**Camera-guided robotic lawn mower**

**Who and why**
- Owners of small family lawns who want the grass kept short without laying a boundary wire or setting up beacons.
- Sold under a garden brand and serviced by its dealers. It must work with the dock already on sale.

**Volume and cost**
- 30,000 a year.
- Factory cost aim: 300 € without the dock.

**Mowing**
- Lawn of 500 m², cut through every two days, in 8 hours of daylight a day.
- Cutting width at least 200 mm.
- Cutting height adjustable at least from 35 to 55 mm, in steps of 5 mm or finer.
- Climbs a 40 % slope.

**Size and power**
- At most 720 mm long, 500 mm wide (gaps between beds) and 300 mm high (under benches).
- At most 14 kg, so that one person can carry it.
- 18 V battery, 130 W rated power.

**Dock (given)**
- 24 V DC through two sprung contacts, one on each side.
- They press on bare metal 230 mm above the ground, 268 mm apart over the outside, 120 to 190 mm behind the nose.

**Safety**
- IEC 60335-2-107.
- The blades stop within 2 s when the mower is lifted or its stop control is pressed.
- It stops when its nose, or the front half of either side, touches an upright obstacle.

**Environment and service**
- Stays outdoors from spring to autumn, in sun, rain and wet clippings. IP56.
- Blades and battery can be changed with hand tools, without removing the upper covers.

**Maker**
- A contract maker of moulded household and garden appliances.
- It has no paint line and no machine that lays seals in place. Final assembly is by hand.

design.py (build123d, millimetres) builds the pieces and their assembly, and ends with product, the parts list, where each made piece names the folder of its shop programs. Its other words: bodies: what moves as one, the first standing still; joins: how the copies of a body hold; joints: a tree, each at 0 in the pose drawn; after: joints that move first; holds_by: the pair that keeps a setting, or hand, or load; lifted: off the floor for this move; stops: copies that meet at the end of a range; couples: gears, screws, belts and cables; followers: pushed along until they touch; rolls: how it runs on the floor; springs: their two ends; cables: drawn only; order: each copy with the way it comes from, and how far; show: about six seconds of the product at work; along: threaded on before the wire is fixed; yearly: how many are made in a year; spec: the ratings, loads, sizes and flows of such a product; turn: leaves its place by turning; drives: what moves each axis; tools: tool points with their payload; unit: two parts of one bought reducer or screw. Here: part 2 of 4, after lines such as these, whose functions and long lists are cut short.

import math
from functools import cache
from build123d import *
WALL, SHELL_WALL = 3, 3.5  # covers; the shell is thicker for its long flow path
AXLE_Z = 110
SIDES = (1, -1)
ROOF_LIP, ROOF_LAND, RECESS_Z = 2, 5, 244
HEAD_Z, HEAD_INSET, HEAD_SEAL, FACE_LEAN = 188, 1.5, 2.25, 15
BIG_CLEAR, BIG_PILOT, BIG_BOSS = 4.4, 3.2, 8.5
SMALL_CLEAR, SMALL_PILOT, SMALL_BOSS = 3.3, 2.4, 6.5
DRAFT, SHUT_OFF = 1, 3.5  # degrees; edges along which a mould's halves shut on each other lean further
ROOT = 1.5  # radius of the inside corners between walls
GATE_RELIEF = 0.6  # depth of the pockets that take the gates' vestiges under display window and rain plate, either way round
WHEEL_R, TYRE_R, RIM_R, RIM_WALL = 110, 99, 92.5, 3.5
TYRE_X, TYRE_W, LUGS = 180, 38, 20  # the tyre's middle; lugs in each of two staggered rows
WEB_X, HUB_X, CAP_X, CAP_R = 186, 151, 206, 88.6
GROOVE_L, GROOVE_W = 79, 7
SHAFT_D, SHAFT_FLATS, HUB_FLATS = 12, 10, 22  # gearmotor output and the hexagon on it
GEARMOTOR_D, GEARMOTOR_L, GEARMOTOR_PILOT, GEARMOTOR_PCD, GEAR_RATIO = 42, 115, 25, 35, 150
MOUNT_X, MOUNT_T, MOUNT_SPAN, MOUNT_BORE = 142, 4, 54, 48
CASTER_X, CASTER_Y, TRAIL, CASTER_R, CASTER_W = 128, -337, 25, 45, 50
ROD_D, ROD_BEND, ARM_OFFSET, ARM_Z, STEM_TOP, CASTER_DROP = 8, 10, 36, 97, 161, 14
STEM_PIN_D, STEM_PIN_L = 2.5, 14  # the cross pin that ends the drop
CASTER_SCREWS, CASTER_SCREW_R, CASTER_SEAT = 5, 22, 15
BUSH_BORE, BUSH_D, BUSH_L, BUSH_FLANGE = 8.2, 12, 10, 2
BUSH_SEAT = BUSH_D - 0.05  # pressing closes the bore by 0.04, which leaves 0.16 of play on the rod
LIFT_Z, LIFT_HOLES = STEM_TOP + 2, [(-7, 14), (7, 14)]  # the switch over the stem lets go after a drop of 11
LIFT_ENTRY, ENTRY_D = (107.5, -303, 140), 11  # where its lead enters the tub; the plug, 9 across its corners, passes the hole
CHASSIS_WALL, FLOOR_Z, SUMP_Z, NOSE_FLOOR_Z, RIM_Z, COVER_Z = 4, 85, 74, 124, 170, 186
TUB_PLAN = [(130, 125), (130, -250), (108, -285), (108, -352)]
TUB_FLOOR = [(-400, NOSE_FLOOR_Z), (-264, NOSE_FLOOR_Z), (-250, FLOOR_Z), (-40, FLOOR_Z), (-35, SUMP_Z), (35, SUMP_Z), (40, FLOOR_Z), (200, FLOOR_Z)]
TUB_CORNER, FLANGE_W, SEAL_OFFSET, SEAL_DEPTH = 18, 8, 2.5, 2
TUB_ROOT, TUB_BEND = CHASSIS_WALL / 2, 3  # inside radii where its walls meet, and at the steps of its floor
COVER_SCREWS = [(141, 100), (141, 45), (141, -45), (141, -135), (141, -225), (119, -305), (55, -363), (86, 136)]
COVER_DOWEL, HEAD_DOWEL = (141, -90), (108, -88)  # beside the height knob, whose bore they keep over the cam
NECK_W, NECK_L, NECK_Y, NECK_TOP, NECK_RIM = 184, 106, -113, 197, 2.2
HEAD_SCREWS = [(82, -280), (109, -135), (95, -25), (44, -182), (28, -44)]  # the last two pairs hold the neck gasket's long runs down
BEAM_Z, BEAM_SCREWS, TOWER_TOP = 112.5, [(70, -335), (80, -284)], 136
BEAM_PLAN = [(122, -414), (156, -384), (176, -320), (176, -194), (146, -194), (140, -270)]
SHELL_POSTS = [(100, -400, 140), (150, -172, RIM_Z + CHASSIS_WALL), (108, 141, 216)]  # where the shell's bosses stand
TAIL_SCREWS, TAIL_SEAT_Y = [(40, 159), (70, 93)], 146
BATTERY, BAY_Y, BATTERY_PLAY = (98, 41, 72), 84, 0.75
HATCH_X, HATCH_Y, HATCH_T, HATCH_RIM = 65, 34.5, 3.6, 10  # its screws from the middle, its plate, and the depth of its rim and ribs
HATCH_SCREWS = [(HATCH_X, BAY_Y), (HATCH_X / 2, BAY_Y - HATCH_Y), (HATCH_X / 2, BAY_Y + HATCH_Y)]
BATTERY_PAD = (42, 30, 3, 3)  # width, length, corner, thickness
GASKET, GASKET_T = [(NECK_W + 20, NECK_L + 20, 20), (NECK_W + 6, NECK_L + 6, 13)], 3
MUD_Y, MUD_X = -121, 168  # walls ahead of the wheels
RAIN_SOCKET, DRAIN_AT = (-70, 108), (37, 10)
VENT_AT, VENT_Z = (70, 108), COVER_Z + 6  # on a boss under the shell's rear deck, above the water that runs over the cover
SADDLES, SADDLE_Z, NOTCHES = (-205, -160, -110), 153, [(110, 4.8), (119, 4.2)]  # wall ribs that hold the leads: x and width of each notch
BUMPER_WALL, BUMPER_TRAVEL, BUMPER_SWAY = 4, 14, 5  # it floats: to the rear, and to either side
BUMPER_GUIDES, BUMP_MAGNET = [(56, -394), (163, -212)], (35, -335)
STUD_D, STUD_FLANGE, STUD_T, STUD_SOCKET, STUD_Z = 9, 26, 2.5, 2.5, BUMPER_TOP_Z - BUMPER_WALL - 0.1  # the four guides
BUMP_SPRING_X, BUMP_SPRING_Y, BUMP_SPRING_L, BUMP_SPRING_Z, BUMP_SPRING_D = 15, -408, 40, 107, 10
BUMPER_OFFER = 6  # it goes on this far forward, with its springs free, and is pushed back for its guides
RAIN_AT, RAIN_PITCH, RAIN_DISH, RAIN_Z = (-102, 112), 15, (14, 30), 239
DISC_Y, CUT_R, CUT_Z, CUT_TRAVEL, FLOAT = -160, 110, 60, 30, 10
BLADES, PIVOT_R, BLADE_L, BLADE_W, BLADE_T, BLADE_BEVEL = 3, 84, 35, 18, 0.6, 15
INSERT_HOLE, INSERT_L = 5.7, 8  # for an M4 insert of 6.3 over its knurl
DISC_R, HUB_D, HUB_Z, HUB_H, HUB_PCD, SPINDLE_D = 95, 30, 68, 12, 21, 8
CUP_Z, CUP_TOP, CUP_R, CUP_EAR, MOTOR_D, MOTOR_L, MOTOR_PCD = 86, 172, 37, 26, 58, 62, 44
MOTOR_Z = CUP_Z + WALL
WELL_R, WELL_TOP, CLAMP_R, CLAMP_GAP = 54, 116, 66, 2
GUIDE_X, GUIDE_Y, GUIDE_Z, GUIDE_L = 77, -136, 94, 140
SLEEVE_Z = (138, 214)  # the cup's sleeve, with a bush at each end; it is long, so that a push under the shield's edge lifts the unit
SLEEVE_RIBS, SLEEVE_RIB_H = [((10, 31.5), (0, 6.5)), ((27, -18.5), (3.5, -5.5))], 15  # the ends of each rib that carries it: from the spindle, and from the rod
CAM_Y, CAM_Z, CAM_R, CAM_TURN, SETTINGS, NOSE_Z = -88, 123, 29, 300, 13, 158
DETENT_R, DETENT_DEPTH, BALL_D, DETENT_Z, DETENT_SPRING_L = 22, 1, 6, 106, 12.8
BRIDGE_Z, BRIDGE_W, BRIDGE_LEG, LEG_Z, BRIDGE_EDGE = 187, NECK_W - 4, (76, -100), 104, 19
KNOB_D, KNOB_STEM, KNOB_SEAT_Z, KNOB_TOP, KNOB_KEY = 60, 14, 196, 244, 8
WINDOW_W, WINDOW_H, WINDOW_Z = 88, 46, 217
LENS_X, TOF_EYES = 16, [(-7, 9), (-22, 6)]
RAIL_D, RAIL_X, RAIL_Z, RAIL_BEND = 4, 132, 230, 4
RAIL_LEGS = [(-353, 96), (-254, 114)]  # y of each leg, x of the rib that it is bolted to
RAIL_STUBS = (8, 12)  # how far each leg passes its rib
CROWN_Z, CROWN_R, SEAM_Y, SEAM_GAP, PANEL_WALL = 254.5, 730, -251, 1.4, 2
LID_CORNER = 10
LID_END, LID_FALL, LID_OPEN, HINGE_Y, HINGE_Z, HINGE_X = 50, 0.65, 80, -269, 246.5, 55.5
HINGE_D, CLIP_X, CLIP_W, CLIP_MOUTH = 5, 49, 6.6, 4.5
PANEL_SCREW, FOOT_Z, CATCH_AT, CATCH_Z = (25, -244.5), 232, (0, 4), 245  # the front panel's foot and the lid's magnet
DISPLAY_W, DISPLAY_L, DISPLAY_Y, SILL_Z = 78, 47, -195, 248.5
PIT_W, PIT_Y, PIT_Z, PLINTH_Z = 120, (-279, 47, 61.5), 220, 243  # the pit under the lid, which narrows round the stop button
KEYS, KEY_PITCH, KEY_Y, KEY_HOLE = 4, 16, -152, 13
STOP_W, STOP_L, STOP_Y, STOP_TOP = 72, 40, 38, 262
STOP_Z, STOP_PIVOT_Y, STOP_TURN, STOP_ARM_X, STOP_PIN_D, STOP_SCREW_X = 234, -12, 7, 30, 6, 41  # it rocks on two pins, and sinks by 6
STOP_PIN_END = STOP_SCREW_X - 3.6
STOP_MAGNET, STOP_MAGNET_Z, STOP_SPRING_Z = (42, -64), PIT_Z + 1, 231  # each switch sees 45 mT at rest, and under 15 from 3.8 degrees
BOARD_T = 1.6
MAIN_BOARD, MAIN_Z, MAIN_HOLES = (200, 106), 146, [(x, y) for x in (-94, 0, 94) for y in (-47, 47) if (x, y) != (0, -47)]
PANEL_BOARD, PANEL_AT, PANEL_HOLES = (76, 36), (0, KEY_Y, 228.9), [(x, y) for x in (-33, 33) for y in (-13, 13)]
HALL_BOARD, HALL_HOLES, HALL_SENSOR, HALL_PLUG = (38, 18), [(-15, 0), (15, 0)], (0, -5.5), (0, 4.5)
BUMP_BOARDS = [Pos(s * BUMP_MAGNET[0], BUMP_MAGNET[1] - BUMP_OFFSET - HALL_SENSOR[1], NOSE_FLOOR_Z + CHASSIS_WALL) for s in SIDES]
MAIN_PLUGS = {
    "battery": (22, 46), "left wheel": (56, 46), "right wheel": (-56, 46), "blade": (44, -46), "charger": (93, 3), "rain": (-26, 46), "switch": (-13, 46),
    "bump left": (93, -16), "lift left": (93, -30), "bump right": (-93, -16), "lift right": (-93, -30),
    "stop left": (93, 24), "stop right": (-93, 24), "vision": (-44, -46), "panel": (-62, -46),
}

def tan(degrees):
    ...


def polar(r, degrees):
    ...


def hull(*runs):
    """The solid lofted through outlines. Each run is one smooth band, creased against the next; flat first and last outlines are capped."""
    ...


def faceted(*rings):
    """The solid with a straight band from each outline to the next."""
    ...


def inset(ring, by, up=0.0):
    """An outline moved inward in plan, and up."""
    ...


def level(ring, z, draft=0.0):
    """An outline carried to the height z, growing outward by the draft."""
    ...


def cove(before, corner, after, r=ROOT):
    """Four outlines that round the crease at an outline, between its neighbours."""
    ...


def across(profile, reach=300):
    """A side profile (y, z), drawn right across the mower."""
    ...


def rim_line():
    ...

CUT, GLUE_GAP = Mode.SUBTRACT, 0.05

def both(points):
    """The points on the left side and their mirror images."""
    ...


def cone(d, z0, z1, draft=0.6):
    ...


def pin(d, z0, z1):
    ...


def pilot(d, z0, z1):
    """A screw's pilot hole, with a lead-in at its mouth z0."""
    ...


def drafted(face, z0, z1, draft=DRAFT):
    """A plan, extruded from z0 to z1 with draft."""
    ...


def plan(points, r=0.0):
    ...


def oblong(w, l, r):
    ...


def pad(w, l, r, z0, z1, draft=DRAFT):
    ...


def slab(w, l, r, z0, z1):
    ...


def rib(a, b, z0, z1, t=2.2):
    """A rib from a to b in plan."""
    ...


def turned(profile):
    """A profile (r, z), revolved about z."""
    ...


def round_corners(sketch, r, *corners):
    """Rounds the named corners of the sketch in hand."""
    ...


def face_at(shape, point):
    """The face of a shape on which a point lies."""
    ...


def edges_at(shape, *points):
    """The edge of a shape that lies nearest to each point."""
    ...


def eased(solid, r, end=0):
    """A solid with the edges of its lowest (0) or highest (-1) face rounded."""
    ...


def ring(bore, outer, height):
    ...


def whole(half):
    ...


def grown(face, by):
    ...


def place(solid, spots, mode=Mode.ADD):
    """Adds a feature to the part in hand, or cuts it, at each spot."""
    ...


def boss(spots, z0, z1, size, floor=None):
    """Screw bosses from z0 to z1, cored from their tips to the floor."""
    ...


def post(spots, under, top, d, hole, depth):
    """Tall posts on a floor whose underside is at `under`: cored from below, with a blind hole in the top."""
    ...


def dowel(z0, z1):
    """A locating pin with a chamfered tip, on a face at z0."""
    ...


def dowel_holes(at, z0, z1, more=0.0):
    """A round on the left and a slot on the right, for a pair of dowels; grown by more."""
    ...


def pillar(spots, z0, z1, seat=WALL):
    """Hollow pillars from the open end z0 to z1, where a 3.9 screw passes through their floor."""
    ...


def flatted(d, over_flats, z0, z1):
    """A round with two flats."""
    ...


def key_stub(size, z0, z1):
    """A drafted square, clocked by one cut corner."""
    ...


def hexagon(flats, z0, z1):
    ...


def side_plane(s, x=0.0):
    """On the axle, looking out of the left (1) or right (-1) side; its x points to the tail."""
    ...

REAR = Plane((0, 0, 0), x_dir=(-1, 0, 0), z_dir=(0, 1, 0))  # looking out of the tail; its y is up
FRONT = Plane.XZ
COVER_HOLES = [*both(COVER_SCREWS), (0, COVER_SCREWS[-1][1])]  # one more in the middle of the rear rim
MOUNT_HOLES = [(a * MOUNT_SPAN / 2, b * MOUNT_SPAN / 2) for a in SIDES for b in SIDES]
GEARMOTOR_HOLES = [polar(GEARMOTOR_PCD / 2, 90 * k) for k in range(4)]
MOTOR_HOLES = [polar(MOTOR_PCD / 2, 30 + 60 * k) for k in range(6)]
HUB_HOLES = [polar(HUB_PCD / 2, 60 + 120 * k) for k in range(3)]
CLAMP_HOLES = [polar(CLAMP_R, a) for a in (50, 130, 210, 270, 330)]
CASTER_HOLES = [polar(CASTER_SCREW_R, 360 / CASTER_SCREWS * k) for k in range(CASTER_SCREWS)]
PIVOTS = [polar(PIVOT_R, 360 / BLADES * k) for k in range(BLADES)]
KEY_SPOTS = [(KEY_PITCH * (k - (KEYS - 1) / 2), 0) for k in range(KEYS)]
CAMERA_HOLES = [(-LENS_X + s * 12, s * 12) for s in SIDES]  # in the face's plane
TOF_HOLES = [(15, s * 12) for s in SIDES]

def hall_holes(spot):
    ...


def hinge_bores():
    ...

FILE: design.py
def crown(depth=0.0, fall=0.0):
    """All that lies under the panels' crowned face; the lid's falls toward the tail."""
    half, r = 90, CROWN_R - depth
    edge = math.sqrt(r * r - half * half) - CROWN_R
    arc = Edge.make_three_point_arc((-half, edge), (0, -depth), (half, edge))
    section = Face(Wire([arc, *Wire.make_polygon([(half, edge), (half, -40), (-half, -40), (-half, edge)], close=False).edges()]))
    return Pos(0, SEAM_Y, CROWN_Z) * Rot(-fall, 0, 0) * Solid.extrude(FRONT.offset(130) * section, (0, 470, 0))


def panel_blank(fall):
    """A crowned tray that fills the roof's recess, rounded inside where its rim begins."""
    def rim(by, z):
        return level(inset(rim_line(), by), z)

    def ceiling(by):
        return [p - Vector(0, 0, p.X ** 2 / (2 * CROWN_R) + (p.Y - SEAM_Y) * tan(fall)) for p in rim(by, CROWN_Z - PANEL_WALL + 0.2)]

    foot = rim(2.4, RECESS_Z - 1)
    root = cove(foot, ceiling(2.65), ceiling(5))
    room = hull([foot, root[0]], root[1:], [rim(5, CROWN_Z + 2)])
    return (faceted(rim(0.6, RECESS_Z), rim(0.8, CROWN_Z + 2)) & crown(0, fall)) - (room & crown(PANEL_WALL, fall))


PANEL_EDGE, FOOT_W = SEAM_Y - SEAM_GAP / 2 - 0.1, 2 * PANEL_SCREW[0] + 20


def foot_sides():
    """The leaning sides of the front panel's foot."""
    return pad(FOOT_W, 800, 0, CROWN_Z, FOOT_Z - 1, SHUT_OFF)


@cache
def make_front_panel():
    with BuildPart() as part:
        add(panel_blank(0))
        split(bisect_by=FRONT.offset(-PANEL_EDGE))
        # A foot reaches under the lid for two screws, and two clips take the lid's pins
        foot = [(-1.9, CROWN_Z), (-1.55, FOOT_Z), (13.6, FOOT_Z), (13.65, FOOT_Z + WALL), (0.35, FOOT_Z + WALL), (0.03, CROWN_Z)]
        with BuildSketch(mode=Mode.PRIVATE) as section:
            Polygon(*foot, align=None)
            round_corners(section, ROOT, foot[4])
            round_corners(section, ROOT + PANEL_WALL, foot[1])
        add(across(Pos(PANEL_EDGE, 0) * section.face()) & foot_sides() & crown(0.3))
        fillet(edges_at(part, (0, PANEL_EDGE + foot[0][0], CROWN_Z - PANEL_WALL)), PANEL_WALL / 2)
        place(pin(BIG_CLEAR, FOOT_Z - 1, FOOT_Z + WALL + 1), both([PANEL_SCREW]), CUT)
        for x, y in both([(CLIP_X, HINGE_Y)]):
            jaws = pad(CLIP_W, HINGE_D + 3.2, 0, CROWN_Z, RECESS_Z + 0.2, 0.6) - pad(CLIP_W + 2, CLIP_MOUTH + 0.05, 0, RECESS_Z - 1, CROWN_Z + 1, 0.6)
            add((Pos(x, y) * jaws) & crown(1))
        add(hinge_bores(), mode=CUT)
    return part.part


HINGE_R = SEAM_Y + SEAM_GAP / 2 - HINGE_Y


def hinge_arm():
    """A gooseneck in the side view, about the hinge's axis."""
    with BuildSketch() as arm:
        Circle(HINGE_R + 7)
        Circle(HINGE_R, mode=CUT)
        Polygon((0, 0), polar(40, -LID_OPEN), (40, -40), (40, 0), align=None, mode=Mode.INTERSECT)
        Polygon((HINGE_R, 0), (HINGE_R + 7, 0), (HINGE_R + 7.2, 4.5), (HINGE_R, 4.5), align=None)
        with Locations(Rot(0, 0, -LID_OPEN) * Pos((HINGE_R + 2.5) / 2, 0)):
            SlotCenterToCenter(HINGE_R + 2.5, 6)
    return Pos(HINGE_Y, HINGE_Z) * arm.face()


def arm_half(z):
    """Half the width of a hinge arm at the height z."""
    return 2.3 + 0.6 * (z - PIT_Z + 5) / (CROWN_Z - PIT_Z + 7)


def arm_wedge(s):
    """The drafted sides of a hinge arm."""
    return Pos(s * HINGE_X, HINGE_Y + 40) * Solid.extrude(FRONT * plan(whole([(arm_half(z), z) for z in (PIT_Z - 5, CROWN_Z + 2)])), (0, -80, 0))


@cache
def make_lid():
    with BuildPart() as part:
        add(panel_blank(LID_FALL))
        with BuildSketch(Plane.XY.offset(RECESS_Z - 5)) as lid_plan:
            Polygon(*whole([(PIT_W / 2 + 12, SEAM_Y + SEAM_GAP / 2), (PIT_W / 2 + 6.5, LID_END)]), align=None)
            fillet(lid_plan.vertices().group_by(Axis.Y)[-1], LID_CORNER)
        extrude(amount=CROWN_Z - RECESS_Z + 10, mode=Mode.INTERSECT)
        place(slab(STOP_W + 3, STOP_L + 3, 9, RECESS_Z, CROWN_Z + 5), [(0, STOP_Y)], CUT)
        add(Pos(0, DISPLAY_Y) * pad(DISPLAY_W + 4.4, DISPLAY_L + 4.4, 8, CROWN_Z, SILL_Z - 1.6) & crown(1, LID_FALL))
        add(Pos(0, DISPLAY_Y) * pad(DISPLAY_W + 0.4, DISPLAY_L + 0.4, 6, CROWN_Z + 1, SILL_Z, 2), mode=CUT)
        add(Pos(0, DISPLAY_Y) * slab(DISPLAY_W - 8, DISPLAY_L - 8, 3, SILL_Z - 3, SILL_Z + 1), mode=CUT)
        place(pad(2.6, 5, 0, SILL_Z + 0.1, SILL_Z - GATE_RELIEF), both([(DISPLAY_W / 2 - 1.4, DISPLAY_Y)]), CUT)
        add((Pos(*CATCH_AT) * cone(9.4, CROWN_Z, CATCH_Z)) & crown(1, LID_FALL))  # magnet pocket
        place(pin(6.15, CATCH_Z - 1, CATCH_Z + 3), [CATCH_AT], CUT)
        for s in SIDES:  # hinge arms and stiffening ribs
            add(across(hinge_arm()) & arm_wedge(s))
            add(Plane((0, HINGE_Y, HINGE_Z), z_dir=(s, 0, 0)) * pin(HINGE_D, CLIP_X - CLIP_W / 2, HINGE_X))
            add(rib((s * HINGE_X, HINGE_Y + HINGE_R + 5), (s * HINGE_X, 15), CROWN_Z, RECESS_Z + 1, 1.5) & crown(1, LID_FALL))
    return part.part


@cache
def make_display_window():
    """Smoked, and clear enough for the lit display."""
    with BuildPart() as part:
        with BuildSketch():
            RectangleRounded(DISPLAY_W - 0.6, DISPLAY_L - 0.6, 5.5)
        extrude(amount=PANEL_WALL, taper=DRAFT)
    return part.part


@cache
def make_sensor_window():
    """Its face is at z = 0. The flange is bonded to the inside of the head; camera and range sensor are screwed to its bosses."""
    with BuildPart() as part:
        add(pad(WINDOW_W, WINDOW_H, 1, WALL + 0.1, 0))
        add(pad(WINDOW_W + 8, WINDOW_H + 4.5, 2, WALL + GLUE_GAP, WALL + 1.6))
        add(pad(WINDOW_W - 4, WINDOW_H - 4, 1, WALL + 2, WALL - 0.5), mode=CUT)
        place(pad(28, 19, 8, -0.5, 1.2, 30), [(-LENS_X - 2, 0)], CUT)
        place(pin(14.2, -1, WALL + 1), [(-LENS_X, 0)], CUT)
        for x, d in TOF_EYES:
            place(pin(d, -1, WALL + 1), [(-x, 0)], CUT)
        boss(CAMERA_HOLES + TOF_HOLES, WALL - 0.5, 12, "small")
    return part.part


RAIL_PATH = [(x, y - RAIL_LEGS[1][0], 0) for (y, seat), stub, way in zip(RAIL_LEGS, RAIL_STUBS, SIDES) for x in (seat - stub - RAIL_X, 0)[::way]]


@cache
def make_rail():
    """The left one; turned over, it is the right one."""
    with BuildPart() as part:
        with BuildLine():
            FilletPolyline(*RAIL_PATH, radius=RAIL_BEND)
        with BuildSketch(Plane(RAIL_PATH[0], z_dir=(1, 0, 0))):
            Circle(RAIL_D / 2)
        sweep()
    return part.part


STOP_CUP = (STOP_MAGNET[0], STOP_MAGNET[1] - STOP_Y)


@cache
def make_stop_button():
    """A rocker, with its pins at z = 0. Pressed anywhere, it lifts two magnets off the pit's floor, and so off their switches."""
    height, pivot, foot, arm = STOP_TOP - STOP_Z, STOP_PIVOT_Y - STOP_Y, PIT_Z - STOP_Z, 8
    with BuildPart() as part:
        with BuildSketch():
            RectangleRounded(STOP_W + 0.6, STOP_L + 0.6, 8)
        extrude(amount=height, taper=DRAFT)
        chamfer(part.edges().group_by(Axis.Z)[-1], 2.5)
        # Arms, pins, magnet cups and the spring's seat
        for s in SIDES:
            add(rib((s * STOP_ARM_X, 2 - STOP_L / 2), (s * STOP_ARM_X, pivot - 7), 0, arm, 3.4))
            add(rib((s * STOP_ARM_X, pivot - 6), (s * STOP_CUP[0], STOP_CUP[1]), 0, arm, 3.4))
            add(Plane((0, pivot, 0), z_dir=(s, 0, 0)) * pin(STOP_PIN_D, STOP_ARM_X - 1, STOP_PIN_END))
        add(eased(pad(STOP_W - 3.6, STOP_L - 3.6, 6, -1, height - WALL), ROOT, -1), mode=CUT)
        place(turned([(0, foot), (4.7, foot), (5, 0), (4.85, arm), (0, arm)]), both([STOP_CUP]))
        place(turned([(0, STOP_MAGNET_Z - STOP_Z), (3.07, STOP_MAGNET_Z - STOP_Z), (3.3, arm + 1), (0, arm + 1)]), both([STOP_CUP]), CUT)
        add(turned([(6.3, height - 1), (8.1, height - 1), (7.9, height - WALL - 4), (6.6, height - WALL - 4)]))
    return part.part


@cache
def make_key_mat():
    """Each key hangs in a thin web."""
    skirt = 1.12 * (PANEL_AT[2] + BOARD_T - PLINTH_Z + WALL)
    with BuildPart() as part:
        add(pad(KEYS * KEY_PITCH + 2, 19, 3, 0, skirt))
        add(pad(KEYS * KEY_PITCH - 2, 15, 1.5, skirt - 1, -1.2), mode=CUT)
        place(ring(9.2, KEY_HOLE, 1), [(x, y, -1.85) for x, y in KEY_SPOTS], CUT)
        place(cone(9.2, -0.5, WALL + 1.5, 3), KEY_SPOTS)
        place(cone(4, -1, -4.2, 3), KEY_SPOTS)
    return part.part


@cache
def make_rain_plate():
    with BuildPart() as part:
        with BuildSketch():
            SlotOverall(RAIN_DISH[1] - 0.4, RAIN_DISH[0] - 0.4, rotation=90)
            with GridLocations(1, RAIN_PITCH, 1, 2):
                Circle(1.6, mode=CUT)
        extrude(amount=2.5, taper=DRAFT)
    return part.part


ELECTRODE = [(0, -11), (1.2, -11), (1.5, -10.7), (1.5, 0), (3.3, 0), (3.3, 1.4), (1.3, 3.4), (0, 3.4)]


@cache
def make_electrode():
    with BuildPart() as part:
        with BuildSketch(Plane.XZ):
            with BuildLine():
                Polyline(*ELECTRODE[-2:], *ELECTRODE[:6])
                RadiusArc(ELECTRODE[5], ELECTRODE[6], -2)
            make_face()
        revolve(axis=Axis.Z)
    return part.part


# ---- Chassis
def tub_plan(by=0.0):
    return grown(plan(whole(TUB_PLAN), TUB_CORNER), by)

def tub_body(depth=0.0, top=RIM_Z):
    """The tub, up to depth behind its outside."""
    floor = [(y + depth * (1 if y < -30 else -1) * 0.7, z + depth) for y, z in TUB_FLOOR]
    with BuildSketch(mode=Mode.PRIVATE) as side:
        Polygon(*floor, (floor[-1][0], top + 5), (floor[0][0], top + 5), align=None)
        round_corners(side, TUB_BEND + depth, *(floor[k] for k in (1, 3, 6)))
        round_corners(side, TUB_BEND + CHASSIS_WALL - depth, *(floor[k] for k in (2, 4, 5)))
    return drafted(tub_plan((top - RIM_Z) * tan(DRAFT) - depth), top, SUMP_Z - 5) & across(side.face())


def tub_room():
    """The inside of the tub, rounded where floor and wall meet."""
    room = tub_body(CHASSIS_WALL, RIM_Z + 1).solid()
    walls = [f for f in room.faces() if abs(f.normal_at().Z) < 0.1]
    rims = [e for f in walls for e in f.edges()]
    return room.fillet(TUB_ROOT, [e for e in rims if rims.count(e) == 1 and e.center().Z < RIM_Z])


def flange(z0, z1):
    """The rim of tub and cover, with an ear for each screw and dowel."""
    return drafted(tub_plan(FLANGE_W), z0, z1).fuse(*(Pos(*p) * cone(12, z0, z1, DRAFT) for p in [*COVER_HOLES, *both([COVER_DOWEL])]))


def bay(more=0.0):
    room = pad(BATTERY[0] + 5 + 2 * more, BATTERY[1] + 5 + 2 * more, 3 + more, FLOOR_Z + (1 if more else -1), FLOOR_Z + BATTERY[2] + 4 + more)
    return Pos(0, BAY_Y) * eased(room, ROOT + more, -1)


def motor_opening(s):
    return side_plane(s) * turned([(0, 120), (MOUNT_BORE / 2, 120), (MOUNT_BORE / 2 + 0.25, MOUNT_X - 1.55), (MOUNT_BORE / 2 + 2.7, MOUNT_X - 1.55), (MOUNT_BORE / 2 + 2.75, MOUNT_X + 1), (0, MOUNT_X + 1)])


def mud_wall(s):
    """Ahead of a wheel; its root flares into the tub's side."""
    sections = []
    for z in (RIM_Z, FLOOR_Z + 1):
        side, half = TUB_PLAN[0][0] - (RIM_Z - z) * tan(DRAFT) - 0.1, (CHASSIS_WALL + 0.5) / 2 - (RIM_Z - z) * tan(0.6)
        outline = [(side - 2, half + TUB_ROOT + 1), (side, half + TUB_ROOT + 1), (side, half), (MUD_X - (RIM_Z - z) * tan(0.6), half)]
        with BuildSketch(mode=Mode.PRIVATE) as section:
            Polygon(*outline, *((x, -y) for x, y in outline[::-1]), align=None)
            round_corners(section, TUB_ROOT, (side, half), (side, -half))
        sections.append(Pos(0, MUD_Y, z) * Rot(0, 0, 90 - s * 90) * section.face().outer_wire())
    return Solid.make_loft(sections, ruled=True)


def lift_entry(s):
    x, y, z = LIFT_ENTRY
    return Plane((s * x, y, z), z_dir=(s, 0, 0)) * pin(ENTRY_D, -CHASSIS_WALL - 1, 100)


@cache
def make_tub():
    floor, nose, wall_x = FLOOR_Z + CHASSIS_WALL, NOSE_FLOOR_Z + CHASSIS_WALL, TUB_PLAN[0][0] - CHASSIS_WALL
    with BuildPart() as part:
        add(tub_body())
        add(flange(RIM_Z, RIM_Z - 4.5))
        fillet(face_at(part.part, (0, TUB_PLAN[0][1] + FLANGE_W / 2, RIM_Z - 4.5)).inner_wires()[0].edges(), TUB_ROOT)
        add(tub_room(), mode=CUT)
        # The well of the cutting unit, the battery bay and the seats of the wheel motors, each rounded at its root
        place(turned([(0, FLOOR_Z + 1), (WELL_R + 3.8, FLOOR_Z + 1), (WELL_R + 3.3, WELL_TOP), (0, WELL_TOP)]), [(0, DISC_Y)])
        add(bay(CHASSIS_WALL))
        add([side_plane(s) * cone(MOUNT_BORE + 9.4, wall_x, MOUNT_X) for s in SIDES])
        for spot in ((GUIDE_X, DISC_Y, floor), (GUIDE_X, BAY_Y, floor), *both([(TUB_PLAN[0][0], DISC_Y, AXLE_Z)])):
            fillet(face_at(part.part, spot).inner_wires()[0].edges(), TUB_ROOT)
        place(cone(BIG_BOSS, RIM_Z - 3, RIM_Z - 13), COVER_HOLES)
        place(pilot(BIG_PILOT, RIM_Z, RIM_Z - 14), COVER_HOLES, CUT)
        place(dowel(RIM_Z, RIM_Z + CHASSIS_WALL + 1), both([COVER_DOWEL]))
        # Floor ribs
        for x, y0, y1 in both([(104, -246, -44), (104, 44, 120), (30, -246, -208), (62, -246, -170)]):
            add(rib((x, y0), (x, y1), floor - 0.5, floor + 9))
        for y, x0 in ((-205, 34), (-160, 56), (-62, 30)):
            add([rib((s * x0, y), (s * (wall_x - 0.5), y), floor - 0.5, floor + 8) for s in SIDES])
        for s in SIDES:
            add(mud_wall(s))
            add([rib((s * (wall_x + 1), y), (s * (x - 3), y), RIM_Z - 3, FLOOR_Z + 5, 3.2) for x, y in COVER_SCREWS[:5]])
        add(drafted(tub_plan(SEAL_OFFSET + 1.8), RIM_Z + 1, RIM_Z - SEAL_DEPTH) - drafted(tub_plan(SEAL_OFFSET - 1.8), RIM_Z - SEAL_DEPTH - 1, RIM_Z + 2), mode=CUT)
        for s in SIDES:  # saddles for the leads
            for y in SADDLES:
                add(rib((s * 103.5, y), (s * (wall_x + 1.5), y), floor - 0.6, SADDLE_Z + 11, 3.4))
                add([Pos(s * x, y) * pad(width + 0.4, 8, 0, SADDLE_Z + 12, SADDLE_Z) for x, width in NOTCHES], mode=CUT)
        # Bosses and openings of the wheel motors
        for s in SIDES:
            boss([side_plane(s) * Pos(*p) for p in MOUNT_HOLES], wall_x + 1, MOUNT_X, "big", wall_x + 2)
            add(motor_opening(s), mode=CUT)
        boss([REAR * Pos(*p) for p in both(TAIL_SCREWS)], TUB_PLAN[0][1] - 2, TAIL_SEAT_Y, "big", TUB_PLAN[0][1] + 0.5)
        # Bore of the well, guide rod seats, bridge feet, cam pivot and detent
        place(cone(2 * WELL_R + 1, FLOOR_Z - 1, WELL_TOP + 1, DRAFT), [(0, DISC_Y)], CUT)
        post([(x, DISC_Y + y) for x, y in CLAMP_HOLES], FLOOR_Z, WELL_TOP + CLAMP_GAP, BIG_BOSS, BIG_PILOT, 13)
        place(cone(14.5, floor - 0.5, SLEEVE_Z[0] - BUSH_FLANGE - CUT_TRAVEL - 0.5), both([(GUIDE_X, GUIDE_Y)]))
        place(pilot(7.4, GUIDE_Z + 1, floor), both([(GUIDE_X, GUIDE_Y)]), CUT)
        place(pin(7.94, GUIDE_Z, WELL_TOP), both([(GUIDE_X, GUIDE_Y)]), CUT)
        boss(both([BRIDGE_LEG]), floor, LEG_Z, "big")
        place(turned([(0, FLOOR_Z + 1), (8.8, FLOOR_Z + 1), (8.2, CAM_Z), (5.8, CAM_Z), (5.7, CAM_Z + 7), (5, CAM_Z + 8), (0, CAM_Z + 8)]), [(0, CAM_Y)])
        place(turned([(0, FLOOR_Z - 1), (6, FLOOR_Z - 1), (5.4, CAM_Z - 3), (3.3, CAM_Z - 3), (3.2, CAM_Z + 5.5), (0, CAM_Z + 5.5)]), [(0, CAM_Y)], CUT)
        post([(0, CAM_Y + DETENT_R)], FLOOR_Z, CAM_Z - 0.4, 11, BALL_D + 0.4, CAM_Z - 0.4 - DETENT_Z)
        # Battery bay, open to the underside
        add(bay(), mode=CUT)
        bay_top, grip = FLOOR_Z + BATTERY[2] + 4.5, [b / 2 + BATTERY_PLAY for b in BATTERY[:2]]
        add([rib((x, BAY_Y + s * grip[1]), (x, BAY_Y + s * (grip[1] + 3)), bay_top, FLOOR_Z + 25, 3) for x in (-30, 0, 30) for s in SIDES])
        add([rib((s * grip[0], BAY_Y), (s * (grip[0] + 3), BAY_Y), bay_top, FLOOR_Z + 25, 3) for s in SIDES])
        place(pin(20, FLOOR_Z + BATTERY[2], FLOOR_Z + BATTERY[2] + 9), [(MAIN_PLUGS["battery"][0], BAY_Y)], CUT)
        place(cone(BIG_BOSS + 0.4, floor - 0.5, FLOOR_Z + 15), both(HATCH_SCREWS))
        place(pilot(BIG_PILOT, FLOOR_Z, FLOOR_Z + 12.5), both(HATCH_SCREWS), CUT)
        # Seats of the caster beam and the boards
        place(cone(BIG_BOSS + 0.4, nose - 0.5, NOSE_FLOOR_Z + 15), both(BEAM_SCREWS))
        place(pilot(BIG_PILOT, NOSE_FLOOR_Z, NOSE_FLOOR_Z + 12.5), both(BEAM_SCREWS), CUT)
        post(MAIN_HOLES, FLOOR_Z, MAIN_Z, 7.5, SMALL_PILOT, 9)
        for spot in BUMP_BOARDS:
            add(spot * pad(HALL_BOARD[0] + 4, HALL_BOARD[1] + 4, 3, 0.5, -1.8), mode=CUT)
            place(cone(SMALL_BOSS, NOSE_FLOOR_Z + 0.5, nose - 10.2), hall_holes(spot))
            boss(hall_holes(spot), nose - 1.8, nose, "small", nose - 8.5)
        add([lift_entry(s) for s in SIDES], mode=CUT)
    return part.part


@cache
def make_main_seal():
    """50 Shore A, drawn free: the cover presses it from 2.6 to 2."""
    with BuildPart() as part:
        add(drafted(tub_plan(SEAL_OFFSET + 1.25), 0, SEAL_DEPTH + 0.6, 10))
        add(drafted(tub_plan(SEAL_OFFSET - 0.7), SEAL_DEPTH + 1, -0.4, 10), mode=CUT)
    return part.part


@cache
def make_cover():
    rim, under = RIM_Z + CHASSIS_WALL, COVER_Z - CHASSIS_WALL
    (*side, _), (*rear, rear_z) = SHELL_POSTS[1:]
    with BuildPart() as part:
        add(flange(RIM_Z, rim))
        place(pad(26, 18, 8, RIM_Z, rim), both([(side[0] - 5, side[1])]))
        place(pad(23, 36, 8, RIM_Z, rim), both([(rear[0], rear[1] - 7)]))
        add(drafted(tub_plan(), rim - 1, COVER_Z, 3))
        place(pad(NECK_W + 5, NECK_L + 5, 12.5, under + 1, NECK_TOP), [(0, NECK_Y)])
        add(drafted(tub_plan(-CHASSIS_WALL), RIM_Z - 1, under, 3), mode=CUT)
        for y in (-315, -245, -206, -40, 30, 95):
            reach = TUB_PLAN[-1 if y < TUB_PLAN[1][1] else 0][0] - 2
            add(rib((-reach, y), (reach, y), under + 0.5, under - 7))
        add([rib((x, y0), (x, y1), under + 0.5, under - 6) for x, y0, y1 in both([(45, -350, -206), (35, -40, 123)])])
        place(pad(NECK_W + 0.3, NECK_L + 0.3, 10, under - 1, NECK_TOP + 1), [(0, NECK_Y)], CUT)
        place(pin(BIG_CLEAR, RIM_Z - 1, rim + 1), [*COVER_HOLES, *both([side])], CUT)
        pillar(both([rear]), RIM_Z, rear_z)
        place(cone(BIG_BOSS + 0.4, under + 1, HEAD_Z - 15), both(HEAD_SCREWS))
        place(cone(BIG_BOSS + 0.4, COVER_Z - 1, HEAD_Z), both(HEAD_SCREWS))
        place(pilot(BIG_PILOT, HEAD_Z, HEAD_Z - 12.5), both(HEAD_SCREWS), CUT)
        add(dowel_holes(COVER_DOWEL, RIM_Z - 1, rim + 1), mode=CUT)
        place(dowel(COVER_Z, HEAD_Z + 4.5), both([HEAD_DOWEL]))
        place(cone(15, COVER_Z - 1, VENT_Z, DRAFT), [VENT_AT])
        place(pin(7, under - 1, VENT_Z + 1), [VENT_AT], CUT)
        place(pin(8.2, under - 1, COVER_Z + 1), [RAIN_SOCKET], CUT)
    return part.part


@cache
def make_neck_gasket():
    """Closed-cell foam, drawn free: the head presses it from 3 to 2."""
    with BuildPart() as part:
        with BuildSketch():
            RectangleRounded(*GASKET[0])
            RectangleRounded(*GASKET[1], mode=CUT)
        extrude(amount=GASKET_T)
    return part.part


@cache
def make_hatch():
    """Its face is at z = 0; the spigot carries the battery and a groove locates the O-ring. A rim and ribs keep it flat between its six screws."""
    w, l = BATTERY[0] + 4, BATTERY[1] + 4
    x, y = HATCH_X + 7.5, HATCH_Y + 7.5
    with BuildPart() as part:
        with BuildSketch():
            RectangleRounded(2 * x, 2 * y, 10)
        extrude(amount=-HATCH_RIM, taper=DRAFT)
        add(pad(2 * x - 5, 2 * y - 5, 7.5, -HATCH_RIM - 1, -HATCH_T), mode=CUT)
        add([rib((1 - x, v), (x - 1, v), 0.5 - HATCH_T, -HATCH_RIM, 2.6) for v in (-l / 2 - 4, l / 2 + 4)])
        add([rib((u, 1 - y), (u, y - 1), 0.5 - HATCH_T, -HATCH_RIM, 2.6) for u in (-w / 2 - 4, -HATCH_X / 2 + 8, HATCH_X / 2 - 8, w / 2 + 4)])
        add(slab(w + 13, l + 13, 9, -1.55, 1) - slab(w + 7.6, l + 7.6, 6.3, -2, 2), mode=CUT)
        add(pad(w, l, 3, -1, 2) - pad(w - 7, l - 7, 1, 3, -0.8))
        add([rib((u, -l / 2 + 1), (u, l / 2 - 1), -1, 2) for u in (-28, 0, 28)])
        place(pin(BIG_CLEAR, -HATCH_T - 1, 1), [(u, v - BAY_Y) for u, v in both(HATCH_SCREWS)], CUT)
    return part.part


@cache
def make_battery_pad():
    with BuildPart() as part:
        with BuildSketch():
            RectangleRounded(*BATTERY_PAD[:3])
        extrude(amount=BATTERY_PAD[3])
    return part.part


def beam_plan(by=0.0):
    return grown(plan(whole(BEAM_PLAN), 8), by)


@cache
def make_beam():
    deck, towers = BEAM_Z + WALL, both([(CASTER_X, CASTER_Y)])
    *post_at, post_z = SHELL_POSTS[0]
    with BuildPart() as part:
        add(drafted(beam_plan(), BEAM_Z, NOSE_FLOOR_Z))
        add(eased(drafted(beam_plan(-WALL), NOSE_FLOOR_Z + 1, deck), ROOT), mode=CUT)
        for a, b in (((0, -358), (162, -358)), ((0, -308), (175, -308)), ((0, -388), (149, -388)), ((CASTER_X, -406), (CASTER_X, -271)), ((88, -337), (168, -337)), ((88, -388), (88, -271)), ((141, -268), (175, -268))):
            add([rib((s * a[0] - s, a[1]), (s * b[0], b[1]), deck - 0.5, NOSE_FLOOR_Z) for s in SIDES])
        place(cone(BUSH_D + 6.5, deck - 0.5, TOWER_TOP), towers)
        place(pin(BUSH_SEAT, BEAM_Z - 1, TOWER_TOP + 1), towers, CUT)
        post([(x + u, y + v) for x, y in towers for u, v in LIFT_HOLES], BEAM_Z, LIFT_Z, 7.2, SMALL_PILOT, 9)
        pillar(both(BEAM_SCREWS), BEAM_Z, NOSE_FLOOR_Z)
        pillar(both([post_at]), BEAM_Z, post_z)
        # Sockets for the bumper's guides, forked lugs that seat its springs, and windows for its magnets
        socket = BEAM_Z + STUD_SOCKET
        place(cone(STUD_D + 5, deck - 0.5, socket + 2.5), both(BUMPER_GUIDES))
        place(cone(BIG_BOSS + 0.4, socket + 2, NOSE_FLOOR_Z + 2), both(BUMPER_GUIDES))
        place(pilot(STUD_D + 0.3, BEAM_Z, socket), both(BUMPER_GUIDES), CUT)
        place(pilot(BIG_PILOT, socket, NOSE_FLOOR_Z + 3), both(BUMPER_GUIDES), CUT)
        r = BUMP_SPRING_D / 2
        fork = plan(whole([(r + 0.3, 0), (r + 1.3, -5), (r + 3.2, -5), (r + 3.2, 3.2)]))
        place(drafted(fork, BEAM_Z + 0.5, BUMP_SPRING_Z - r + 0.6, 0.6), both([(BUMP_SPRING_X, BUMP_SPRING_Y + BUMP_SPRING_L - 0.05)]))
        place(slab(12 + 2 * BUMPER_SWAY, 12 + BUMPER_TRAVEL + BUMPER_OFFER, 5, BEAM_Z - 1, deck + 1), both([(BUMP_MAGNET[0], BUMP_MAGNET[1] + (BUMPER_TRAVEL - BUMPER_OFFER) / 2)]), CUT)
        place(pin(6, BEAM_Z - 1, deck + 1), both([(70, -372), (110, -290), (155, -290), (160, -245), (150, -324)]), CUT)  # drains
    return part.part


@cache
def make_mount():
    """Its inner face is at z = 0."""
    with BuildPart() as part:
        with BuildSketch():
            RectangleRounded(MOUNT_SPAN + 14, MOUNT_SPAN + 14, 7)
        extrude(amount=MOUNT_T, taper=DRAFT)
        add(turned([(GEARMOTOR_D / 2 + 0.2, 0.5), (GEARMOTOR_D / 2 + 0.25, -3), (GEARMOTOR_D / 2 + 0.78, -3), (GEARMOTOR_D / 2 + 0.82, -6), (MOUNT_BORE / 2 - 0.6, -6), (MOUNT_BORE / 2 - 0.1, -5.4), (MOUNT_BORE / 2, 0.5)]))
        add(turned([(26, MOUNT_T - 0.5), (28.5, MOUNT_T - 0.5), (28.2, MOUNT_T + 10), (26.3, MOUNT_T + 10)]))  # grass labyrinth
        add(pin(GEARMOTOR_PILOT + 0.1, -1, MOUNT_T + 1), mode=CUT)
        place(pin(BIG_CLEAR, -1, MOUNT_T + 1), MOUNT_HOLES + GEARMOTOR_HOLES, CUT)
    return part.part


# ---- Wheels. The drive wheel's z is the distance from the mower's middle.
TYRE_IN, TYRE_OUT, RIM_BORE = TYRE_X - TYRE_W / 2, TYRE_X + TYRE_W / 2, RIM_R - RIM_WALL
RIM_FACE = [(RIM_R - 0.5, TYRE_IN), (RIM_R, TYRE_X), (RIM_R - 0.5, TYRE_OUT)]
BEAD_X, HUB_BORE = WEB_X + 5, (SHAFT_D + 0.1, SHAFT_FLATS + 0.1)
GATE_FLAT = RIM_BORE - 0.3 - GATE_RELIEF  # a flat on the cap's bead keeps the gate's vestige off the rim


@cache
def make_rim():
    with BuildPart() as part:
        with BuildSketch(Plane.XZ):
            Polygon((0, HUB_X), (14.8, HUB_X), (15.2, WEB_X), (RIM_BORE - 0.3, WEB_X), (RIM_BORE + 0.1, TYRE_IN), *RIM_FACE, (RIM_BORE + 0.3, TYRE_OUT), (RIM_BORE - 0.3, BEAD_X + 1.6),
                    (RIM_BORE + 0.2, BEAD_X + 0.6), (RIM_BORE + 0.2, WEB_X + 3), (0, WEB_X + 3), align=None)
        revolve(axis=Axis.Z)
        add(turned([(21, WEB_X + 0.5), (24, WEB_X + 0.5), (23.6, HUB_X), (21.4, HUB_X)]))
        with PolarLocations(0, LUGS):
            add(rib((22.5, 0), (RIM_BORE + 1, 0), WEB_X + 0.5, TYRE_IN + 2, 2.4))
        with PolarLocations(0, LUGS // 2):
            add(rib((13.5, 0), (22, 0), WEB_X + 0.5, HUB_X + 1, 2.6))
        add(hexagon(HUB_FLATS, HUB_X - 1, WEB_X), mode=CUT)
        add(pin(SHAFT_D + 0.3, WEB_X - 1, WEB_X + 4), mode=CUT)
    return part.part


@cache
def make_wheel_hub():
    """Takes the torque from the shaft's flats, which would crush the rim."""
    with BuildPart() as part:
        with BuildSketch():
            RegularPolygon(HUB_FLATS / 2, 6, major_radius=False)
        extrude(amount=WEB_X - HUB_X)
        add(flatted(*HUB_BORE, -1, WEB_X - HUB_X + 1), mode=CUT)
    return part.part


@cache
def make_tyre():
    root = TYRE_R - 1
    with BuildPart() as part:
        with BuildSketch(Plane.XZ):
            Polygon(*RIM_FACE[::-1], (TYRE_R - 0.6, TYRE_IN), (TYRE_R, TYRE_X), (TYRE_R - 0.6, TYRE_OUT), align=None)
        revolve(axis=Axis.Z)
        for face, start in ((TYRE_OUT, 0), (TYRE_IN, 180 / LUGS)):
            with BuildPart(mode=Mode.PRIVATE) as lug:
                with BuildSketch(Plane.XY.offset(TYRE_X)):
                    Polygon((root - 1, -4.6), (WHEEL_R, -1.2), (WHEEL_R, 1.2), (root - 1, 4.6), align=None)
                with BuildSketch(Plane.XY.offset(face)):
                    Polygon((root - 1, -4.1), (WHEEL_R - 0.5, -0.8), (WHEEL_R - 0.5, 0.8), (root - 1, 4.1), align=None)
                loft()
            with PolarLocations(0, LUGS, start):
                add(lug.part)
    return part.part


@cache
def make_hub_cap():
    under = CAP_X - 2.4
    corners, roots = [(CAP_R - 3, TYRE_OUT + 0.6), (80.2, under)], [(41.6, under), (40, under)]  # inside its chamfer, and of the ring that bears on the rim
    with BuildPart() as part:
        with BuildSketch(Plane.XZ) as section:
            Polygon((0, CAP_X), (81, CAP_X), (CAP_R - 1, TYRE_OUT + 2), (CAP_R, BEAD_X + 1.4), (RIM_BORE + 0.1, BEAD_X + 0.4), (CAP_R - 0.6, WEB_X + 3), (CAP_R - 2.2, WEB_X + 3),
                    *corners, roots[0], (41.4, WEB_X + 3), (40.2, WEB_X + 3), roots[1], (0, under), align=None)
            round_corners(section, 2 * ROOT, *corners)
            round_corners(section, 0.6, *roots)
        revolve(axis=Axis.Z)
        lean, crest = 10 * tan(DRAFT), BEAD_X + 0.4
        relief = plan([(GATE_FLAT, crest), (GATE_FLAT - lean, crest + 10), (RIM_R, crest + 10), (RIM_R, crest - 10), (GATE_FLAT - lean, crest - 10)])
        add(Solid.extrude(Plane.XZ.offset(-20) * relief, (0, -40, 0)), mode=CUT)
        place(pad(GROOVE_L + 0.6, GROOVE_W + 0.6, 3.6, CAP_X + 0.5, CAP_X - 1.2, 35), [(GROOVE_L / 2, 0)], CUT)
    return part.part


def caster_shell():
    """Half a caster wheel, from its middle at z = 0, with the drafted seat of a 608 bearing, 0.1 tight at its shoulder."""
    side, seat = CASTER_W / 2, 10.95
    with BuildSketch(Plane.XZ) as section:
        Polygon((CASTER_R, 0), (CASTER_R - 0.6, side), (11.5, side), (seat + 0.08, side - 1.2), (seat, CASTER_SEAT), (9.1, CASTER_SEAT), (9, CASTER_SEAT - 2.5), (13.8, CASTER_SEAT - 2.5),
                (14, side - 3), (CASTER_R - 3.7, side - 3), (CASTER_R - 3, 0), align=None)
        for corner, r in (((CASTER_R - 0.6, side), 10), ((CASTER_R - 3.7, side - 3), 7)):
            fillet(section.vertices().sort_by_distance(corner)[0], r)
    return Solid.revolve(section.sketch.face(), 360, Axis.Z)


@cache
def make_caster_outer():
    with BuildPart() as part:
        add(caster_shell())
        place(cone(10.6, CASTER_W / 2 - 1, 0), CASTER_HOLES)
        place(cone(6.6, CASTER_W / 2 + 1, 2.5), CASTER_HOLES, CUT)
        place(pin(SMALL_CLEAR, -1, 3), CASTER_HOLES, CUT)
    return part.part


@cache
def make_caster_inner():
    with BuildPart() as part:
        add(caster_shell())
        add(turned([(CASTER_R - 3.4, -2), (CASTER_R - 3.3, 0), (CASTER_R - 2, 0), (CASTER_R - 2, 14), (CASTER_R - 5, 20), (CASTER_R - 4.6, -2)]))  # pilot for the outer half
        boss(CASTER_HOLES, CASTER_W / 2 - 3, 0, "small")
    return part.part


CASTER_PATH = [(0, 0, STEM_TOP), (0, 0, ARM_Z), (-ARM_OFFSET, 0, ARM_Z), (-ARM_OFFSET, TRAIL, CASTER_R), (CASTER_W / 2, TRAIL, CASTER_R)]


STEM_PIN_Z, STEM_POCKET = TOWER_TOP + BUSH_FLANGE + CASTER_DROP + STEM_PIN_D / 2, (6.1, 3)


@cache
def make_caster_stem():
    """A welded collar carries the nose, and another locates the wheel. Its top is drilled for a magnet and a cross pin."""
    with BuildPart() as part:
        with BuildLine():
            corners = [Vector(p) for p in CASTER_PATH]
            start = corners[0]
            for a, b, c in zip(corners, corners[1:], corners[2:]):
                come, go = (b - a).normalized(), (c - b).normalized()
                Line(start, b - come * ROD_BEND)
                start = b + go * ROD_BEND
                TangentArc(b - come * ROD_BEND, start, tangent=come)
            Line(start, corners[-1])
        with BuildSketch(Plane.XY.offset(STEM_TOP)):
            Circle(ROD_D / 2)
        sweep()
        chamfer([e for f in part.faces().filter_by(GeomType.PLANE) for e in f.edges()], 0.5)
        r, bed = STEM_POCKET[0] / 2, STEM_TOP - STEM_POCKET[1]
        add(turned([(0, STEM_TOP + 1), (r, STEM_TOP + 1), (r, bed), (0, bed - r * tan(31))]), mode=CUT)
        add(Plane.YZ.shift_origin((0, 0, STEM_PIN_Z)) * pin(STEM_PIN_D, -ROD_D, ROD_D), mode=CUT)
    return part.part


# ---- Cutting unit. Its pieces are built about the spindle, at their height above the ground.
GUIDES = both([(GUIDE_X, GUIDE_Y - DISC_Y)])
FOLLOWER_Y = CAM_Y - CAM_R - DISC_Y


def cable_notch():
    return Pos(0, -CUP_R) * pad(11, 16, 0, CUP_TOP + 1, CUP_Z + MOTOR_L + 6, 3)


@cache
def make_cup():
    under = CUP_TOP - WALL
    with BuildPart() as part:
        with BuildSketch(Plane.XY.offset(CUP_TOP)):
            Circle(CUP_R + ROOT + 0.3)
            Polygon(*whole([(30, -23), (GUIDE_X + 4, GUIDES[0][1] - 9), (GUIDE_X, GUIDES[0][1] + 10), (4, CUP_R + 1)]), align=None)
            with Locations(*GUIDES):
                Circle(10.5)
        extrude(amount=-WALL)
        add(cone(2 * CUP_R, under + 1, CUP_Z))
        low, high = SLEEVE_Z
        place(turned([(0, low), (8.6, low), (9, under + WALL / 2), (8.55, high), (0, high)]), GUIDES[:1])
        place(cone(15, under + 1, CUP_TOP - CUP_EAR), GUIDES[1:])
        fillet(face_at(part, (0, 0, CUP_TOP)).inner_wires()[0].edges(), ROOT - 0.1)
        # Two splayed ribs keep the sleeve's arm from twisting; a single one carries the ear
        x, y = GUIDES[0]
        add([*(rib(root, (x + u, y + v), under + 1, under - SLEEVE_RIB_H, 2.8) for root, (u, v) in SLEEVE_RIBS), rib((-x * 0.4, y * 0.4), (-x, y), under + 1, under - 13, 2.8)])
        rib_ends = [e for e in part.edges(Select.NEW) if e.center().Z < under - 1]
        between, around = (face_at(part, (s * (x - 20), y, under)) for s in SIDES)
        fillet([*rib_ends, *between.edges(), *around.inner_wires()[0].edges()], WALL / 3)
        with BuildSketch(FRONT.offset(-CUP_R + 3)):  # the nose that rides on the cam
            with Locations((0, NOSE_Z + 2)):
                Circle(2)
            Polygon((-2, NOSE_Z + 2), (2, NOSE_Z + 2), (2.2, CUP_TOP), (-2.2, CUP_TOP), align=None)
        extrude(amount=CUP_R - 3 - FOLLOWER_Y - 4)
        add(eased(cone(2 * CUP_R - 6, CUP_TOP + 1, CUP_Z + WALL), ROOT), mode=CUT)
        add([rib(polar(MOTOR_D / 2 + 0.3, a), polar(CUP_R - 2, a), CUP_Z + 2, CUP_Z + 22) for a in range(0, 360, 60)])
        # Two bushes guide it on the left rod. A slot on the right one keeps it from turning, so that the rods' pitch may stray by 0.7
        for mouth, way in ((low, 1), (high, -1)):
            crush_ribs = [Pos(*polar(BUSH_D / 2 + 0.5, a)) * pin(1.2, mouth + way, (low + high) / 2) for a in range(30, 360, 60)]
            place(cone(BUSH_D + 0.6, mouth, (low + high) / 2, 0.5).cut(*crush_ribs), GUIDES[:1], CUT)
        for mouth in (CUP_TOP, CUP_TOP - CUP_EAR):
            slots = [Pos(0, 0, z) * oblong(width + 1.4, width, width / 2 - 0.3).outer_wire() for z, width in ((mouth, 8.7), (CUP_TOP - CUP_EAR / 2, 8.2))]
            place(Solid.make_loft(slots, ruled=True), GUIDES[1:], CUT)
        add(pin(22.1, CUP_Z - 1, CUP_Z + 4), mode=CUT)
        add(turned([(25.8, MOTOR_Z + 0.5), (25.85, MOTOR_Z - 1.15), (27.85, MOTOR_Z - 1.15), (27.9, MOTOR_Z + 0.5)]), mode=CUT)  # groove of an O-ring 52 x 1.5
        add(cable_notch(), mode=CUT)
        place(pin(BIG_CLEAR, CUP_Z - 1, CUP_Z + 4), MOTOR_HOLES, CUT)
    return part.part


BELLOWS_FLANGE, BELLOWS_BEAD, FOLDS = 1.4, 2.6, 3
BELLOWS_LINE = [(29, CUP_Z - BELLOWS_FLANGE / 2), (39.5, CUP_Z - BELLOWS_FLANGE / 2), *((51 if k % 2 else 40, CUP_Z + (WELL_TOP - CUP_Z) * k / (2 * FOLDS + 1)) for k in range(1, 2 * FOLDS + 1)),
                (51, WELL_TOP + BELLOWS_FLANGE / 2), (WELL_R + 3.6, WELL_TOP + BELLOWS_FLANGE / 2)]


@cache
def make_bellows():
    """40 Shore A, so that the cutting unit's weight stretches it. The bead on each flange is drawn free, and clamped from 2.6 to 2."""
    (inner, _), _, *folds, _, (outer, _) = BELLOWS_LINE
    low, high = CUP_Z - BELLOWS_FLANGE, WELL_TOP + BELLOWS_FLANGE
    with BuildPart() as part:
        with BuildSketch(Plane.XZ):
            Polygon((inner, CUP_Z), (inner, low), (inner + 0.8, CUP_Z - BELLOWS_BEAD), (inner + 2, CUP_Z - BELLOWS_BEAD), (inner + 2.8, low), (40.5, low), *((r + 1, z) for r, z in folds),
                    (52, WELL_TOP), (outer, WELL_TOP), (outer, high), (outer - 1, WELL_TOP + BELLOWS_BEAD), (outer - 2.2, WELL_TOP + BELLOWS_BEAD), (outer - 3, high), (50.5, high),
                    *((r - 1.8, z) for r, z in folds[::-1]), (39, CUP_Z), align=None)
        revolve(axis=Axis.Z)
    return part.part

@cache
def make_clamp_ring():
    """Its skirt goes round the well, and stiffens it between the screws."""
    with BuildPart() as part:
        with BuildSketch():
            Circle(WELL_R + 7)
            with Locations(*CLAMP_HOLES):
                Circle(7)
                Circle(BIG_CLEAR / 2, mode=CUT)
            Circle(WELL_R - 2, mode=CUT)
        extrude(amount=3)
        with BuildSketch(Plane.XZ) as skirt:
            Polygon((WELL_R, 1), (WELL_R, 0), (WELL_R + 4.2, 0), (WELL_R + 4.4, -9), (WELL_R + 6.6, -9), (WELL_R + 6.8, 0), (WELL_R + 6.8, 1), align=None)
            round_corners(skirt, ROOT, (WELL_R + 4.2, 0))
        revolve(axis=Axis.Z)
    return part.part


SHIELD_R, SHIELD_Z, SHIELD_SEAT = CUT_R + 5, 72, CUP_Z - 4.5


@cache
def make_shield():
    under = [(38, SHIELD_SEAT), (46, SHIELD_Z), (SHIELD_R - 5, SHIELD_Z), (SHIELD_R - 1, SHIELD_Z - 4)]  # the four bends of its wall
    over = [(39.2, CUP_Z - CLAMP_GAP), (47.2, SHIELD_Z + WALL), (SHIELD_R - 4, SHIELD_Z + WALL), (SHIELD_R + 1.5, SHIELD_Z - 3)]
    with BuildPart() as part:
        with BuildSketch(Plane.XZ) as section:
            Polygon((16, CUP_Z), (16, SHIELD_SEAT), *under, (SHIELD_R - 0.5, CUT_Z - 5), (SHIELD_R + 2, CUT_Z - 5), *over[::-1], (28, CUP_Z - CLAMP_GAP), (27.9, CUP_Z), align=None)
            round_corners(section, ROOT, under[0], over[1], *under[2:])
            round_corners(section, ROOT + WALL, over[0], under[1], *over[2:])
        revolve(axis=Axis.Z)
        add(shield_mouth(), mode=CUT)
        place(pin(BIG_CLEAR, CUP_Z - 5, CUP_Z + 1), MOTOR_HOLES[1::2], CUT)
        place(pin(8.6, CUP_Z - 5, CUP_Z + 1), MOTOR_HOLES[::2], CUT)
    return part.part


def shield_mouth(more=0.0):
    """Where the grass comes in."""
    return Pos(0, -SHIELD_R) * pad(180 + 2 * more, 110 + 2 * more, 0, CUT_Z - 10, CUT_Z + 6 + more, 5)


HUB_SPIGOT, HUB_CHAMFER = (14, 2.5), 0.5
SPINDLE_END = HUB_Z - HUB_SPIGOT[1]


@cache
def make_hub():
    """A set screw on the spindle's flat carries the torque either way; the end screw only keeps the hub on."""
    with BuildPart() as part:
        with BuildSketch():
            Circle(HUB_D / 2)
        extrude(amount=HUB_H)
        add(pin(HUB_SPIGOT[0], -HUB_SPIGOT[1], 0))
        chamfer([part.edges().filter_by(GeomType.CIRCLE).sort_by(Axis.Z)[k] for k in (0, -1)], HUB_CHAMFER)
        Hole(SPINDLE_D / 2)
        with Locations(*HUB_HOLES):
            Hole(2)
        add(Plane((0, 0, HUB_H / 2), z_dir=(1, 0, 0)) * pin(4, 0, HUB_D), mode=CUT)
    return part.part


DISC_Z = CUT_Z + BLADE_T + 0.4


@cache
def make_disc():
    with BuildPart() as part:
        with BuildSketch(Plane.XZ):
            Polygon((HUB_SPIGOT[0] / 2 + 0.05, HUB_Z), (HUB_SPIGOT[0] / 2 + 0.1, HUB_Z - 3), (45, HUB_Z - 3), (72, DISC_Z), (DISC_R, DISC_Z), (DISC_R - 0.2, DISC_Z + 6), (DISC_R - 2.2, DISC_Z + 6),
                    (DISC_R - 2.6, DISC_Z + 3), (72, DISC_Z + 3), (45, HUB_Z), align=None)
        revolve(axis=Axis.Z)
        # The inserts are melted in from above, so that their flanges keep the blades from dropping
        place(cone(12.6, DISC_Z + 1, DISC_Z + INSERT_L - 1), PIVOTS)
        place(pin(INSERT_HOLE, DISC_Z - 1, DISC_Z + INSERT_L), PIVOTS, CUT)
        place(pin(BIG_CLEAR, HUB_Z - 4, HUB_Z + 1), HUB_HOLES, CUT)
    return part.part


BLADE_HOLE, BLADE_HEEL = 6.3, BLADE_L - (CUT_R - PIVOT_R)


@cache
def make_blade():
    with BuildPart() as part:
        with BuildSketch(Plane.YZ.offset(-BLADE_HEEL)):
            Trapezoid(BLADE_W, BLADE_T, BLADE_BEVEL, align=(Align.CENTER, Align.MIN))
        extrude(amount=BLADE_L)
        Hole(BLADE_HOLE / 2)
    return part.part


PIVOT_SCREW = [(0, -8), (1.5, -8), (2, -7.5), (2, -1.2), (1.5, -1.2), (1.5, 0), (3, 0), (3, 1), (4.8, 1), (4.8, 2.6), (4.2, 3.2), (0, 3.2)]
PIVOT_SOCKET = (3, 2)


@cache
def make_pivot_screw():
    """Its shoulder bears on the brass insert at z = 0, so the blade stays free; a relief lets the thread run home."""
    with BuildPart() as part:
        with BuildSketch(Plane.XZ):
            Polygon(*PIVOT_SCREW, align=None)
        revolve(axis=Axis.Z)
        with BuildSketch(Plane.XY.offset(PIVOT_SCREW[-1][1])):
            RegularPolygon(PIVOT_SOCKET[0] / 2, 6, major_radius=False)
        extrude(amount=-PIVOT_SOCKET[1], mode=CUT)
    return part.part


@cache
def make_cam():
    """The ramp is at its highest setting toward -y, and falls 30 in 300 degrees."""
    rise, past, base = CUT_TRAVEL / CAM_TURN, 12, CAM_Z + 3
    with BuildPart() as part:
        with BuildSketch(Plane.XZ) as section:
            Polygon((5.95, CAM_Z), (CAM_R + 2, CAM_Z), (CAM_R + 1.5, NOSE_Z + 4), (CAM_R - 1, NOSE_Z + 4), (CAM_R - 1.5, base), (9.3, base), (8.7, BRIDGE_Z - 0.6), (7, BRIDGE_Z - 0.6), (6.9, KNOB_SEAT_Z),
                    (4.2, KNOB_SEAT_Z), (4.2, KNOB_SEAT_Z - 3), (4.4, BRIDGE_Z - 3), (5.3, BRIDGE_Z - 4), align=None)
            round_corners(section, ROOT, (CAM_R - 1.5, base), (9.3, base))
        revolve(axis=Axis.Z)
        steps = [past - (CAM_TURN + 2 * past) * k / 27 for k in range(28)]
        above = [Wire.make_polygon([Vector(*polar(r, a - 90), NOSE_Z - 0.05 + a * rise + up) for r, up in ((CAM_R - 3, 0), (CAM_R + 4, 0), (CAM_R + 4, 45), (CAM_R - 3, 45))]) for a in steps]
        add(Solid.make_loft(above), mode=CUT)
        add(drafted(plan([polar(r, a - 90) for r, a in ((CAM_R - 5, past - 3), (CAM_R + 8, past - 3), (CAM_R + 8, 363 - CAM_TURN - past), (CAM_R - 5, 363 - CAM_TURN - past))]), NOSE_Z + 6, base), mode=CUT)
        add(pin(9, KNOB_SEAT_Z - 3, KNOB_SEAT_Z))
        add(key_stub(KNOB_KEY, KNOB_SEAT_Z, KNOB_SEAT_Z + 9))
        add(pilot(BIG_PILOT, KNOB_SEAT_Z + 9, KNOB_SEAT_Z - 4), mode=CUT)
        with Locations((0, 0, CAM_Z + DETENT_DEPTH - BALL_D / 2 - 0.1)):
            with PolarLocations(DETENT_R, SETTINGS, 90, -CAM_TURN, endpoint=True):
                Sphere(BALL_D / 2 + 0.1, rotation=(90, 0, 0), mode=CUT)
    return part.part
